We build gearboxes for pumps, blowers and presses, and need a single row angular contact ball bearing for the output shaft. It takes radial load and thrust one way; a second bearing, set by a nut, holds the shaft the other way.

1. Fit: shaft 35 mm k5, housing bore 72 mm H7, bearing width 17 mm. Boundary sizes to ISO 15, tolerances to ISO 492 normal class, corners to ISO 582.
2. Thrust enters from a 42 mm shaft shoulder and leaves into a housing shoulder of 65 mm bore. Both have 1 mm fillets. At the opposite ends allow for 0.6 mm fillets. An M35 x 1.5 lock nut and washer clamp the shaft side, so nothing may stand beyond the bearing's faces.
3. Normal duty: 2 kN radial with 3 kN thrust at 3,000 rpm. Rating life (L10) at least 8,000 hours.
4. Peaks at low speed: 16 kN radial together with 17 kN thrust, without dents that spoil the running.
5. Top speed 8,000 rpm, in grease or oil.
6. Gear oil with extreme-pressure additives, often overdue for a change, at -30 to +105 °C. Starts can be poorly lubricated. Our housing keeps dirt out.
7. It must reach the fitter as one unit and stay together in normal handling.
8. 20,000 a year, at a works cost of 15 euros or less.
9. The maker should be an established bearing works with grinding, heat treatment, pressing, moulding, machining, forging and inspection in house or close by, and regular suppliers of rolling elements, strip, bar, tube, castings and polymers.

**Design reasoning**

**Thrust decides the angle**

The envelope is fixed, so I start with what fits between a 35 mm bore and a 72 mm outside. A pitch circle midway, at 53.5 mm, shares the steel evenly between the rings. The free choices are the ball set, the contact angle, the cage and how the unit holds together.

Normal duty has more thrust than radial load, which favours a steep angle. With twelve balls of 11.906 mm (15/32 inch) and the ISO 281 factors, I compare two angles:

- At 25°, the rating is 32.9 kN and the equivalent load 0.41 x 2 + 0.87 x 3 = 3.43 kN. Life is (32.9 / 3.43)³ = 880 million turns, or 4,900 hours at 3,000 rpm. That fails.
- At 40°, the rating is 77.7 x cos^0.7 40° x 12^(2/3) x 11.906^1.8 = 29.2 kN, and the load only 0.35 x 2 + 0.57 x 3 = 2.41 kN. Life is about 9,900 hours.

I take 40°. The next common inch size down, 11.112 mm, gives 6,700 hours with twelve balls and about 7,900 with thirteen, so it just misses. Thirteen of the larger balls would leave cage bars only 0.65 mm thick. Twelve leave 1.7 mm.

For the peaks, the static rating is 14.66 x 12 x 11.906² x cos 40° = 19.1 kN. The equivalent static load is the larger of 0.5 x 16 + 0.26 x 17 = 12.4 kN and the radial load itself, so 16 kN. The worst ball carries about 16 / (0.24 x 12 x cos 40°) = 7.3 kN.

**Grooves that hold the angle**

I call the side of the inner ring's thrust face the front. Thrust pushes the inner ring rearward, so the inner ring needs its high shoulder in front and the outer ring needs its own at the rear.

The groove radii are 6.17 mm inside and 6.25 mm outside, 0.518 and 0.525 of the ball. Both groove centres lie on the 40° line through the ball, which puts the groove bottoms at 41.49 and 65.55 mm diameter and leaves 0.24 mm of diametral play. The angle follows from cos a = 1 - 0.24 / (2 x (6.17 + 6.25 - 11.906)). Angle and play are therefore one setting. I have both raceways gauged and the ball gauge picked to hold the play within 0.004 mm. With the groove radii 0.015 mm off either way, the free angle stays between 38.5 and 41.6°.

The shoulders must be high enough that the contact patch does not ride over their edges at peak load. An inner shoulder of 49.6 mm carries the raceway to 69.9° from the radial plane, and an outer shoulder bore of 58 mm carries it to 66.6°. I estimate that 19.1 kN radial and 20 kN thrust together push the patches to about 69 and 64° in a bearing at the nominal angle. Higher shoulders would add margin but take room from the cage.

**Getting twelve balls in, and keeping them there**

With high shoulders on both sides of each groove, the balls would have to go in through the crescent between offset rings. That fits about eight, and eight give only 4,400 hours. So each ring is relieved on its unloaded side. Fully relieved rings would fall apart in the fitter's hands, so I leave a small catch on each.

The inner ring keeps a ridge of 42 mm diameter, 0.25 mm above its groove bottom. The outer ring keeps a lip of 65.26 mm, which is 0.04 mm smaller than the ball set when the balls sit at the bottom of the inner groove. Warming the outer ring from 20 to 120 °C opens the lip by 65.26 x 0.000012 x 100 = 0.078 mm. At the tolerance limits the grip is 0.026 to 0.054 mm, so the warm ring always passes, with at least 0.024 mm to spare. A shallow cone from a 65.6 mm mouth leads it on.

**A cage through a narrow gap**

The two high shoulders leave (58 - 49.6) / 2 = 4.2 mm of radial room. A straight cage with 1.4 mm clear on each side would have a 1.4 mm wall. A conical one avoids this: its large rim, 52.4 to 60 mm, runs over the inner shoulder, and its small rim, 45.5 to 54.6 mm, passes under the outer one. The walls are then 3.8 and 4.6 mm.

Moulded polyamide would probably be cheapest at 20,000 a year, but overdue gear oil near 105 °C ages it. Pressed steel runs steel on steel in a dry start. I choose brass CW617N, though its cost has yet to be fitted into the 15 euros. Making it in one piece saves riveting.

The pockets are 12.15 mm, which gives 0.12 mm clearance a side. Plain radial holes would not centre the cage, because the balls can shift round the raceway and let it drop onto the inner shoulder. At 8,000 rpm the shoulder would rub there at about 12 m/s. So each pocket is straight from the outside down to the pitch circle, then ends in a spherical seat. The small rim reaches 4 mm inside the pitch circle to make the seats deep. I estimate they hold the cage within 0.4 mm of centre, which leaves 1.0 mm to the nearest ring. The cage is 16 mm wide and sits about 0.5 mm inside each face.

**Making it for the price**

Both rings are 100Cr6, hardened to about 61 HRC. The outer ring weighs about 0.12 kg, while a solid slug 75 mm across and 20 mm long weighs 0.69 kg. Tube wastes less, but its wall must cover the high shoulder over the whole width. At this volume I forge both blanks, with draft, round corners and 1 to 1.5 mm of stock. They are soft annealed, turned in two chuckings, hardened and tempered, ground on faces, seat, raceway and the outer ring's lip, and superfinished on the raceway.

The cage is turned from brass tube. Its pockets are cut from outside with a ball mill on an indexer, so they have no undercut, and it is then tumbled. The balls are bought to ISO 3290 grade G16, one gauge per set.

The wide faces get 1.2 mm corner radii with a 10° lead-in, and the narrow faces 0.7 mm.

Assembly starts with the inner ring lying on its wide face. The cage goes over it, large rim first. The balls enter from outside, and a magnet in the nest draws them to the groove bottom. The warm outer ring goes on last, mouth first, and its lip closes as it cools. The parts are then demagnetised, checked and oiled.

**Check against the brief**

1. Fit: met. Bore 35 +0/-0.012, outside 72 +0/-0.013, width 16.94 to 17.00 mm.
2. Abutments: met. The corners, 1.2 and 0.7 mm, stay over ISO 582's least 1.1 and 0.6 mm, so they clear the 1 and 0.6 mm fillets. At 17 kN the 42 mm shaft shoulder sees about 67 MPa and the housing shoulder about 40 MPa, where even plain steel yields at some 235 MPa. Nothing stands beyond the faces.
3. Life: met, about 9,900 hours at 40°. The tightest shaft fit takes up some 0.02 mm of play; with every limit against it, the angle falls to about 37° and life to about 8,600 hours.
4. Peaks: met on static rating, 19.1 against 16 kN, but not yet shown for the patch. The inner raceway has under 1° in hand at the full rated loads, and the free angle can be 1.6° steeper than nominal. Before release the patch must be worked out at 41.6° under 16 and 17 kN, and the 49.6 mm shoulder raised if it overruns. Patch position is then to be tested.
5. 8,000 rpm: to be tested, with grease and with oil.
6. Oil and temperature: to be tested. Brass suits poor starts, but active sulphur can attack it, so each oil needs a soak test.
7. One unit: the lip holds by at least 0.026 mm on the diameter; its pull-off force is to be tested. Lip and ridge are for handling only and must never carry working thrust.
8. Cost: not costed. The works must price all four pieces and assembly at 20,000 a year against the 15 euros before release. Forged blanks, stock balls, a one-piece cage and normal-class seat tolerances serve it. For the same reason the faces are not ground flush for pairing, so the machine's nut or shim must set the play.
9. Maker: not named here. The forging, machining, heat treatment, grinding and inspection needed are all on your list, as are bought balls and tube.

design.py (build123d, millimetres) builds the pieces and their assembly, and ends with product, the parts list, where each made piece names the folder of its shop programs. Its other words: bodies: what moves as one, the first standing still; joints: a tree, each at 0 in the pose drawn; couples: gears, screws, belts and cables; order: each copy with the way it comes from, and how far; show: about six seconds of the product at work; stands: false if it is held, hung or bolted down; mounted: what a wall, door or bench holds; planet: wheels on a carrier; part_of: the larger machine; yearly: how many are made in a year; spec: the ratings, loads, sizes and flows of such a product; aside: pushed off its place meanwhile; tolerances: datums, sizes and fits that matter, by piece.

FILE: design.py
"""Single row angular contact ball bearing, 40 degrees, with a machined brass cage.

Rings and cage are built about z, with z = 0 through the balls. The front (+z) is the side of the
inner ring's wide face and the outer ring's narrow face.
"""
from math import cos, radians, sin, sqrt, tan

from build123d import *


# Seats: ISO 15 size 7207, each with how far it may be under; ISO 492 normal class allows 0.12 on the width
BORE, BORE_UNDER = 35, 0.012
OUTSIDE, OUTSIDE_UNDER = 72, 0.013
WIDTH, WIDTH_UNDER = 17, 0.06

# Corners: a radius, and a lead-in of that length along the seat; as ground they stay over ISO 582's least 1.1 and 0.6
BIG_CORNER, BIG_LEAD = 1.2, 2.6  # at the wide faces
SMALL_CORNER, SMALL_LEAD = 0.7, 1.4  # at the narrow faces
LEAD_ANGLE = 10
EDGE = 0.2  # break on the other edges

# Ball set
BALL = 11.906  # 15/32 inch, ISO 3290 grade G16, in gauges 0.002 apart from -0.01 to +0.01
BALLS = 12
PITCH = 53.5  # midway between bore and outside
CONTACT = 40  # degrees from the radial plane; the limits below keep it between 38 and 42
FIRST_BALL = 10

# Raceway limits
OUTER_LIMIT, INNER_LIMIT = 0.005, 0.01  # plus or minus, on the diameters; the outer one holds for the lip too
PLAY_LIMIT = 0.004  # plus or minus, on the diametral play: both raceways are gauged, and the ball gauge picked to suit
GROOVE_LIMIT = 0.015  # plus or minus, on the groove's radius
PLACE_LIMIT = 0.01  # plus or minus, from the wide face to the groove's centre
ROUNDNESS = 0.002
RUN_OUT_LIMIT = 0.01  # to the ring's seat; ISO 492 allows the whole bearing 0.015 inside and 0.025 outside
RACEWAY_RA, SEAT_RA = 0.05, 0.4

# Outer ring
MOUTH = 65.6
OUTER_GROOVE = 6.25  # 0.525 of the ball
OUTER_SHOULDER = 58
LIP_GRIP = 0.04  # on the diameter of the seated balls, 0.026 to 0.054 at the limits; at 120 C the lip opens 0.078
LIP_LAND = 0.8

# Inner ring
INNER_SHOULDER = 49.6  # takes the raceway up to 70 degrees, past the balls' contact under both rated loads
SHOULDER_EDGE = 0.4
INNER_GROOVE = 6.17  # 0.518 of the ball
RIDGE = 42  # low side, which stops the ring sliding out to the front

# Cage: a large rim in front and a small one behind, joined by a cone
RIM_OUT = 60
RIM_IN = 52.4
SMALL_RIM_IN = 45.5  # reaches well under the balls, for deep seats
CAGE_WIDTH = 16  # 0.5 inside each face
CONE_FRONT = 4.5  # where the outside starts to fall
BORE_CONE_FRONT = 0.5  # where the bore does
CONE_REAR = -5.5
CONE = 15  # degrees of the outside from the axis
POCKET = 12.15  # straight down to the pitch circle, then a spherical seat; the seats centre the cage within 0.4

# Worked out, as (radius, z): both groove centres lie on the load line through the ball
FACE = (WIDTH - WIDTH_UNDER / 2) / 2  # the middle of the width's band
BALL_CENTRE = Vector(PITCH / 2, 0)
LOAD_LINE = Vector(cos(radians(CONTACT)), -sin(radians(CONTACT)))
INNER_CENTRE = BALL_CENTRE + LOAD_LINE * (INNER_GROOVE - BALL / 2)
OUTER_CENTRE = BALL_CENTRE - LOAD_LINE * (OUTER_GROOVE - BALL / 2)
INNER_RACEWAY = 2 * (INNER_CENTRE.X - INNER_GROOVE)
OUTER_RACEWAY = 2 * (OUTER_CENTRE.X + OUTER_GROOVE)
PLAY = OUTER_RACEWAY - INNER_RACEWAY - 2 * BALL
LIP = INNER_RACEWAY + 2 * BALL - LIP_GRIP
SMALL_RIM_OUT = RIM_OUT - 2 * (CONE_FRONT - CONE_REAR) * tan(radians(CONE))


def groove_end(centre, groove, diameter, side):
    """Where a raceway runs out at a diameter, toward the front (1) or the rear (-1)."""
    return diameter / 2, centre.Y + side * sqrt(groove**2 - (diameter / 2 - centre.X) ** 2)


def seat(diameter, way, front_lead, rear_lead):
    """An outside (way 1) or a bore (-1) from the front face to the rear one, with its two lead-ins."""
    radius, fall = diameter / 2, way * tan(radians(LEAD_ANGLE))
    return [(radius - front_lead * fall, FACE), (radius, FACE - front_lead),
            (radius, rear_lead - FACE), (radius - rear_lead * fall, -FACE)]


def corners(sketch, *points):
    """The corners of a section that lie at these points."""
    return [sketch.vertices().sort_by_distance(point)[0] for point in points]


def make_outer_ring():
    shoulder = groove_end(OUTER_CENTRE, OUTER_GROOVE, OUTER_SHOULDER, -1)
    lip = groove_end(OUTER_CENTRE, OUTER_GROOVE, LIP, 1)
    mouth, rear_bore = (MOUTH / 2, FACE), (OUTER_SHOULDER / 2, -FACE)
    outside = seat(OUTSIDE, 1, SMALL_LEAD, BIG_LEAD)  # housing seat 7207
    with BuildPart() as ring:
        with BuildSketch(Plane.XZ) as section:
            with BuildLine():
                Polyline(lip, (LIP / 2, lip[1] + LIP_LAND), mouth, *outside, rear_bore, shoulder)
                RadiusArc(shoulder, lip, -OUTER_GROOVE)
            make_face()
            fillet(corners(section, outside[0]), SMALL_CORNER)
            fillet(corners(section, outside[-1]), BIG_CORNER)
            chamfer(corners(section, mouth, rear_bore), EDGE)
        revolve(axis=Axis.Z)
    return ring.part


def make_inner_ring():
    shoulder = groove_end(INNER_CENTRE, INNER_GROOVE, INNER_SHOULDER, 1)
    ridge = groove_end(INNER_CENTRE, INNER_GROOVE, RIDGE, -1)
    front_rim, rear_rim = (INNER_SHOULDER / 2, FACE), (RIDGE / 2, -FACE)
    bore = seat(BORE, -1, BIG_LEAD, SMALL_LEAD)  # shaft seat 7207
    with BuildPart() as ring:
        with BuildSketch(Plane.XZ) as section:
            with BuildLine():
                Polyline(shoulder, front_rim, *bore, rear_rim, ridge)
                RadiusArc(ridge, shoulder, INNER_GROOVE)
            make_face()
            fillet(corners(section, bore[0]), BIG_CORNER)
            fillet(corners(section, bore[-1]), SMALL_CORNER)
            chamfer(corners(section, front_rim), SHOULDER_EDGE)
            chamfer(corners(section, rear_rim), EDGE)
        revolve(axis=Axis.Z)
    return ring.part


def cage_wall(large, small, cone_front):
    """The cage's outside or bore from front to rear: large rim, cone, small rim."""
    return [(large / 2, CAGE_WIDTH / 2), (large / 2, cone_front), (small / 2, CONE_REAR), (small / 2, -CAGE_WIDTH / 2)]


CAGE_OUTSIDE = cage_wall(RIM_OUT, SMALL_RIM_OUT, CONE_FRONT)
CAGE_BORE = cage_wall(RIM_IN, SMALL_RIM_IN, BORE_CONE_FRONT)
POCKETS = PolarLocations(PITCH / 2, BALLS).locations  # x points out of each


def make_cage():
    radius = POCKET / 2
    with BuildPart() as pocket:
        with BuildSketch():
            with BuildLine():
                Polyline((0, radius), (radius, radius), (radius, 0), (-radius, 0))
                RadiusArc((-radius, 0), (0, radius), radius)
            make_face()
        revolve(axis=Axis.X)
    with BuildPart() as cage:
        with BuildSketch(Plane.XZ) as section:
            Polygon(*CAGE_BORE, *reversed(CAGE_OUTSIDE), align=None)
            chamfer(corners(section, CAGE_OUTSIDE[0], CAGE_OUTSIDE[-1], CAGE_BORE[0], CAGE_BORE[-1]), EDGE)
        revolve(axis=Axis.Z)
        with Locations(*POCKETS):
            add(pocket.part, mode=Mode.SUBTRACT)
    return cage.part


def make_ball():
    with BuildPart() as ball:
        Sphere(BALL / 2)
    return ball.part


UPRIGHT = Pos(0, 0, OUTSIDE / 2) * Rot(90, 0, 0)
BALL_PLACES = [UPRIGHT * place for place in PolarLocations(PITCH / 2, BALLS, FIRST_BALL)]

if __name__ == "__main__":
    ball = make_ball()
    assembly = Compound(children=[
        UPRIGHT * make_outer_ring(),  # Outer ring-1
        UPRIGHT * make_inner_ring(),  # Inner ring-1
        UPRIGHT * Rot(0, 0, FIRST_BALL) * make_cage(),  # Cage-1
        *[place * ball for place in BALL_PLACES],  # Ball
    ])


def slanted(place, angle):
    """The way outward from a ball's place, tipped toward the front by an angle."""
    return list((place * Rot(0, -angle, 0)).x_axis.direction)


def raceway_limits(diameter, centre, limit):
    """What a raceway is gauged for, at the bottom of its groove."""
    return {"at": [diameter / 2, 0, centre.Y], "size": [-limit, limit], "position": RUN_OUT_LIMIT, "ra": RACEWAY_RA,
            "groove_radius": [-GROOVE_LIMIT, GROOVE_LIMIT], "from_wide_face": [-PLACE_LIMIT, PLACE_LIMIT],
            "roundness": ROUNDNESS}


# Turns of the cage, and of a ball in its pocket, for one turn of the shaft
GAMMA = BALL * cos(radians(CONTACT)) / PITCH
CAGE_RATIO = (1 - GAMMA) / 2
BALL_RATIO = -PITCH / BALL * (1 - GAMMA**2) / 2
STATIC_RATING = 19100  # newtons, radial, ISO 76; the machine's second bearing holds the 16 kN of thrust that this makes
THRUST = 20000  # newtons, toward the rear only; lip and ridge hold in handling, not in work
LIP_Z = groove_end(OUTER_CENTRE, OUTER_GROOVE, LIP, 1)[1]
CENTRE, FRONT, REAR = [0, 0, OUTSIDE / 2], [0, -1, 0], [0, 1, 0]
NUMBERED = list(enumerate(BALL_PLACES, 1))
SINK = Vector(INNER_RACEWAY + BALL - PITCH, 0, 2 * INNER_CENTRE.Y) / 2  # a ball's way to the bottom of the inner groove
SUNK = {f"Ball-{n}": list((place * Pos(SINK)).position - place.position) for n, place in NUMBERED}

product = {
    "name": "Single row angular contact ball bearing 7207 B",
    "yearly": 20000,
    "part_of": "gearbox",
    "stands": False,
    "mounted": ["Outer ring-1"],
    "pieces": {
        "Outer ring": {"folder": "outer_ring", "material": "bearing steel 100Cr6", "finish": "steel"},
        "Inner ring": {"folder": "inner_ring", "material": "bearing steel 100Cr6", "finish": "steel"},
        "Cage": {"folder": "cage", "material": "brass CW617N", "finish": "brass"},
        "Ball": {"bought": f"BALL {BALL}", "material": "bearing steel 100Cr6", "finish": "polished steel",
                 "grade": f"ISO 3290 G16, one gauge a set, picked for a diametral play of {PLAY:.3f} +-{PLAY_LIMIT}"},
    },
    "bodies": {
        "outer": ["Outer ring-1"],
        "inner": ["Inner ring-1"],
        "cage": ["Cage-1"],
        **{f"ball {n}": [f"Ball-{n}"] for n, _ in NUMBERED},
    },
    "joints": [
        # As mounted, with thrust on it; unmounted, the inner ring has about 1 mm of end play to the front
        {"name": "shaft", "type": "hinge", "on": "outer", "moves": "inner", "at": CENTRE, "axis": FRONT},
        # The cage rides on the balls, within the play of its pocket seats, and touches neither ring
        {"name": "cage", "type": "hinge", "on": "outer", "moves": "cage", "at": CENTRE, "axis": FRONT},
        *[{"name": f"spin {n}", "type": "hinge", "on": "cage", "moves": f"ball {n}",
           "at": list(place.position), "axis": slanted(place, 90 - CONTACT)} for n, place in NUMBERED],
    ],
    "couples": [  # every ball rolls on both raceways, and all twelve push the cage
        {"follows": "cage", "drive": "shaft", "ratio": CAGE_RATIO, "friction": True, "planet": True,
         "between": ["Ball-1", "Inner ring-1"]},
        *[{"follows": f"spin {n}", "drive": "shaft", "ratio": BALL_RATIO, "friction": True, "planet": True,
           "between": [f"Ball-{n}", "Inner ring-1"]} for n, _ in NUMBERED],
    ],
    "order": [
        {"put": ["Inner ring-1"]},
        # The ring lies on a nest that holds the cage level with its groove; a magnet in the nest draws the balls in
        {"put": ["Cage-1"], "from": REAR, "travel": WIDTH + 1},
        *[{"put": [f"Ball-{n}"], "from": slanted(place, 0), "travel": BALL} for n, place in NUMBERED],
        # Mouth first, at 120 C, with 0.024 to spare at the limits; the lip shuts behind the balls as it cools
        {"put": ["Outer ring-1"], "from": REAR, "travel": WIDTH + 1, "aside": {**SUNK, "Cage-1": [0, -SINK.Z, 0]}},
    ],
    "tolerances": {  # a ring's datums: its wide face, then its seat
        "Outer ring": {"datums": [[MOUTH / 2, 0, -FACE], [OUTSIDE / 2, 0, 0]], "features": [
            {"at": [OUTSIDE / 2, 0, 0], "size": [-OUTSIDE_UNDER, 0], "ra": SEAT_RA},
            raceway_limits(OUTER_RACEWAY, OUTER_CENTRE, OUTER_LIMIT),
            {"at": [LIP / 2, 0, LIP_Z + LIP_LAND / 2], "size": [-OUTER_LIMIT, OUTER_LIMIT], "ra": SEAT_RA},
            {"at": [(MOUTH + OUTSIDE) / 4, 0, FACE], "place": WIDTH_UNDER / 2}]},
        "Inner ring": {"datums": [[RIDGE / 2, 0, FACE], [BORE / 2, 0, 0]], "features": [
            {"at": [BORE / 2, 0, 0], "size": [-BORE_UNDER, 0], "ra": SEAT_RA},
            raceway_limits(INNER_RACEWAY, INNER_CENTRE, INNER_LIMIT),
            {"at": [(BORE + RIDGE) / 4, 0, -FACE], "place": WIDTH_UNDER / 2}]},
        "Cage": {"datums": [[(RIM_OUT + RIM_IN) / 4, 0, CAGE_WIDTH / 2], [RIM_OUT / 2, 0, CAGE_WIDTH / 2 - 1]], "features": [
            {"at": list((place * Pos(1, 0, POCKET / 2)).position), "size": "JS9", "position": 0.08, "ra": 1.6}
            for place in POCKETS]},
    },
    "show": [{"move": {"shaft": 720}, "seconds": 6, "steady": True}],
    "spec": {
        "size": [OUTSIDE, WIDTH, OUTSIDE],
        "grams": 320,
        "rpm": 9000,
        "celsius": [-40, 120],
        "loads": [
            {"on": "Inner ring-1", "newtons": STATIC_RATING, "way": [0, 0, -1]},
            {"on": "Inner ring-1", "newtons": THRUST, "way": REAR},
        ],
        "mates": [["Inner ring-1", "bearing 7207"], ["Outer ring-1", "bearing 7207"]],
    },
}
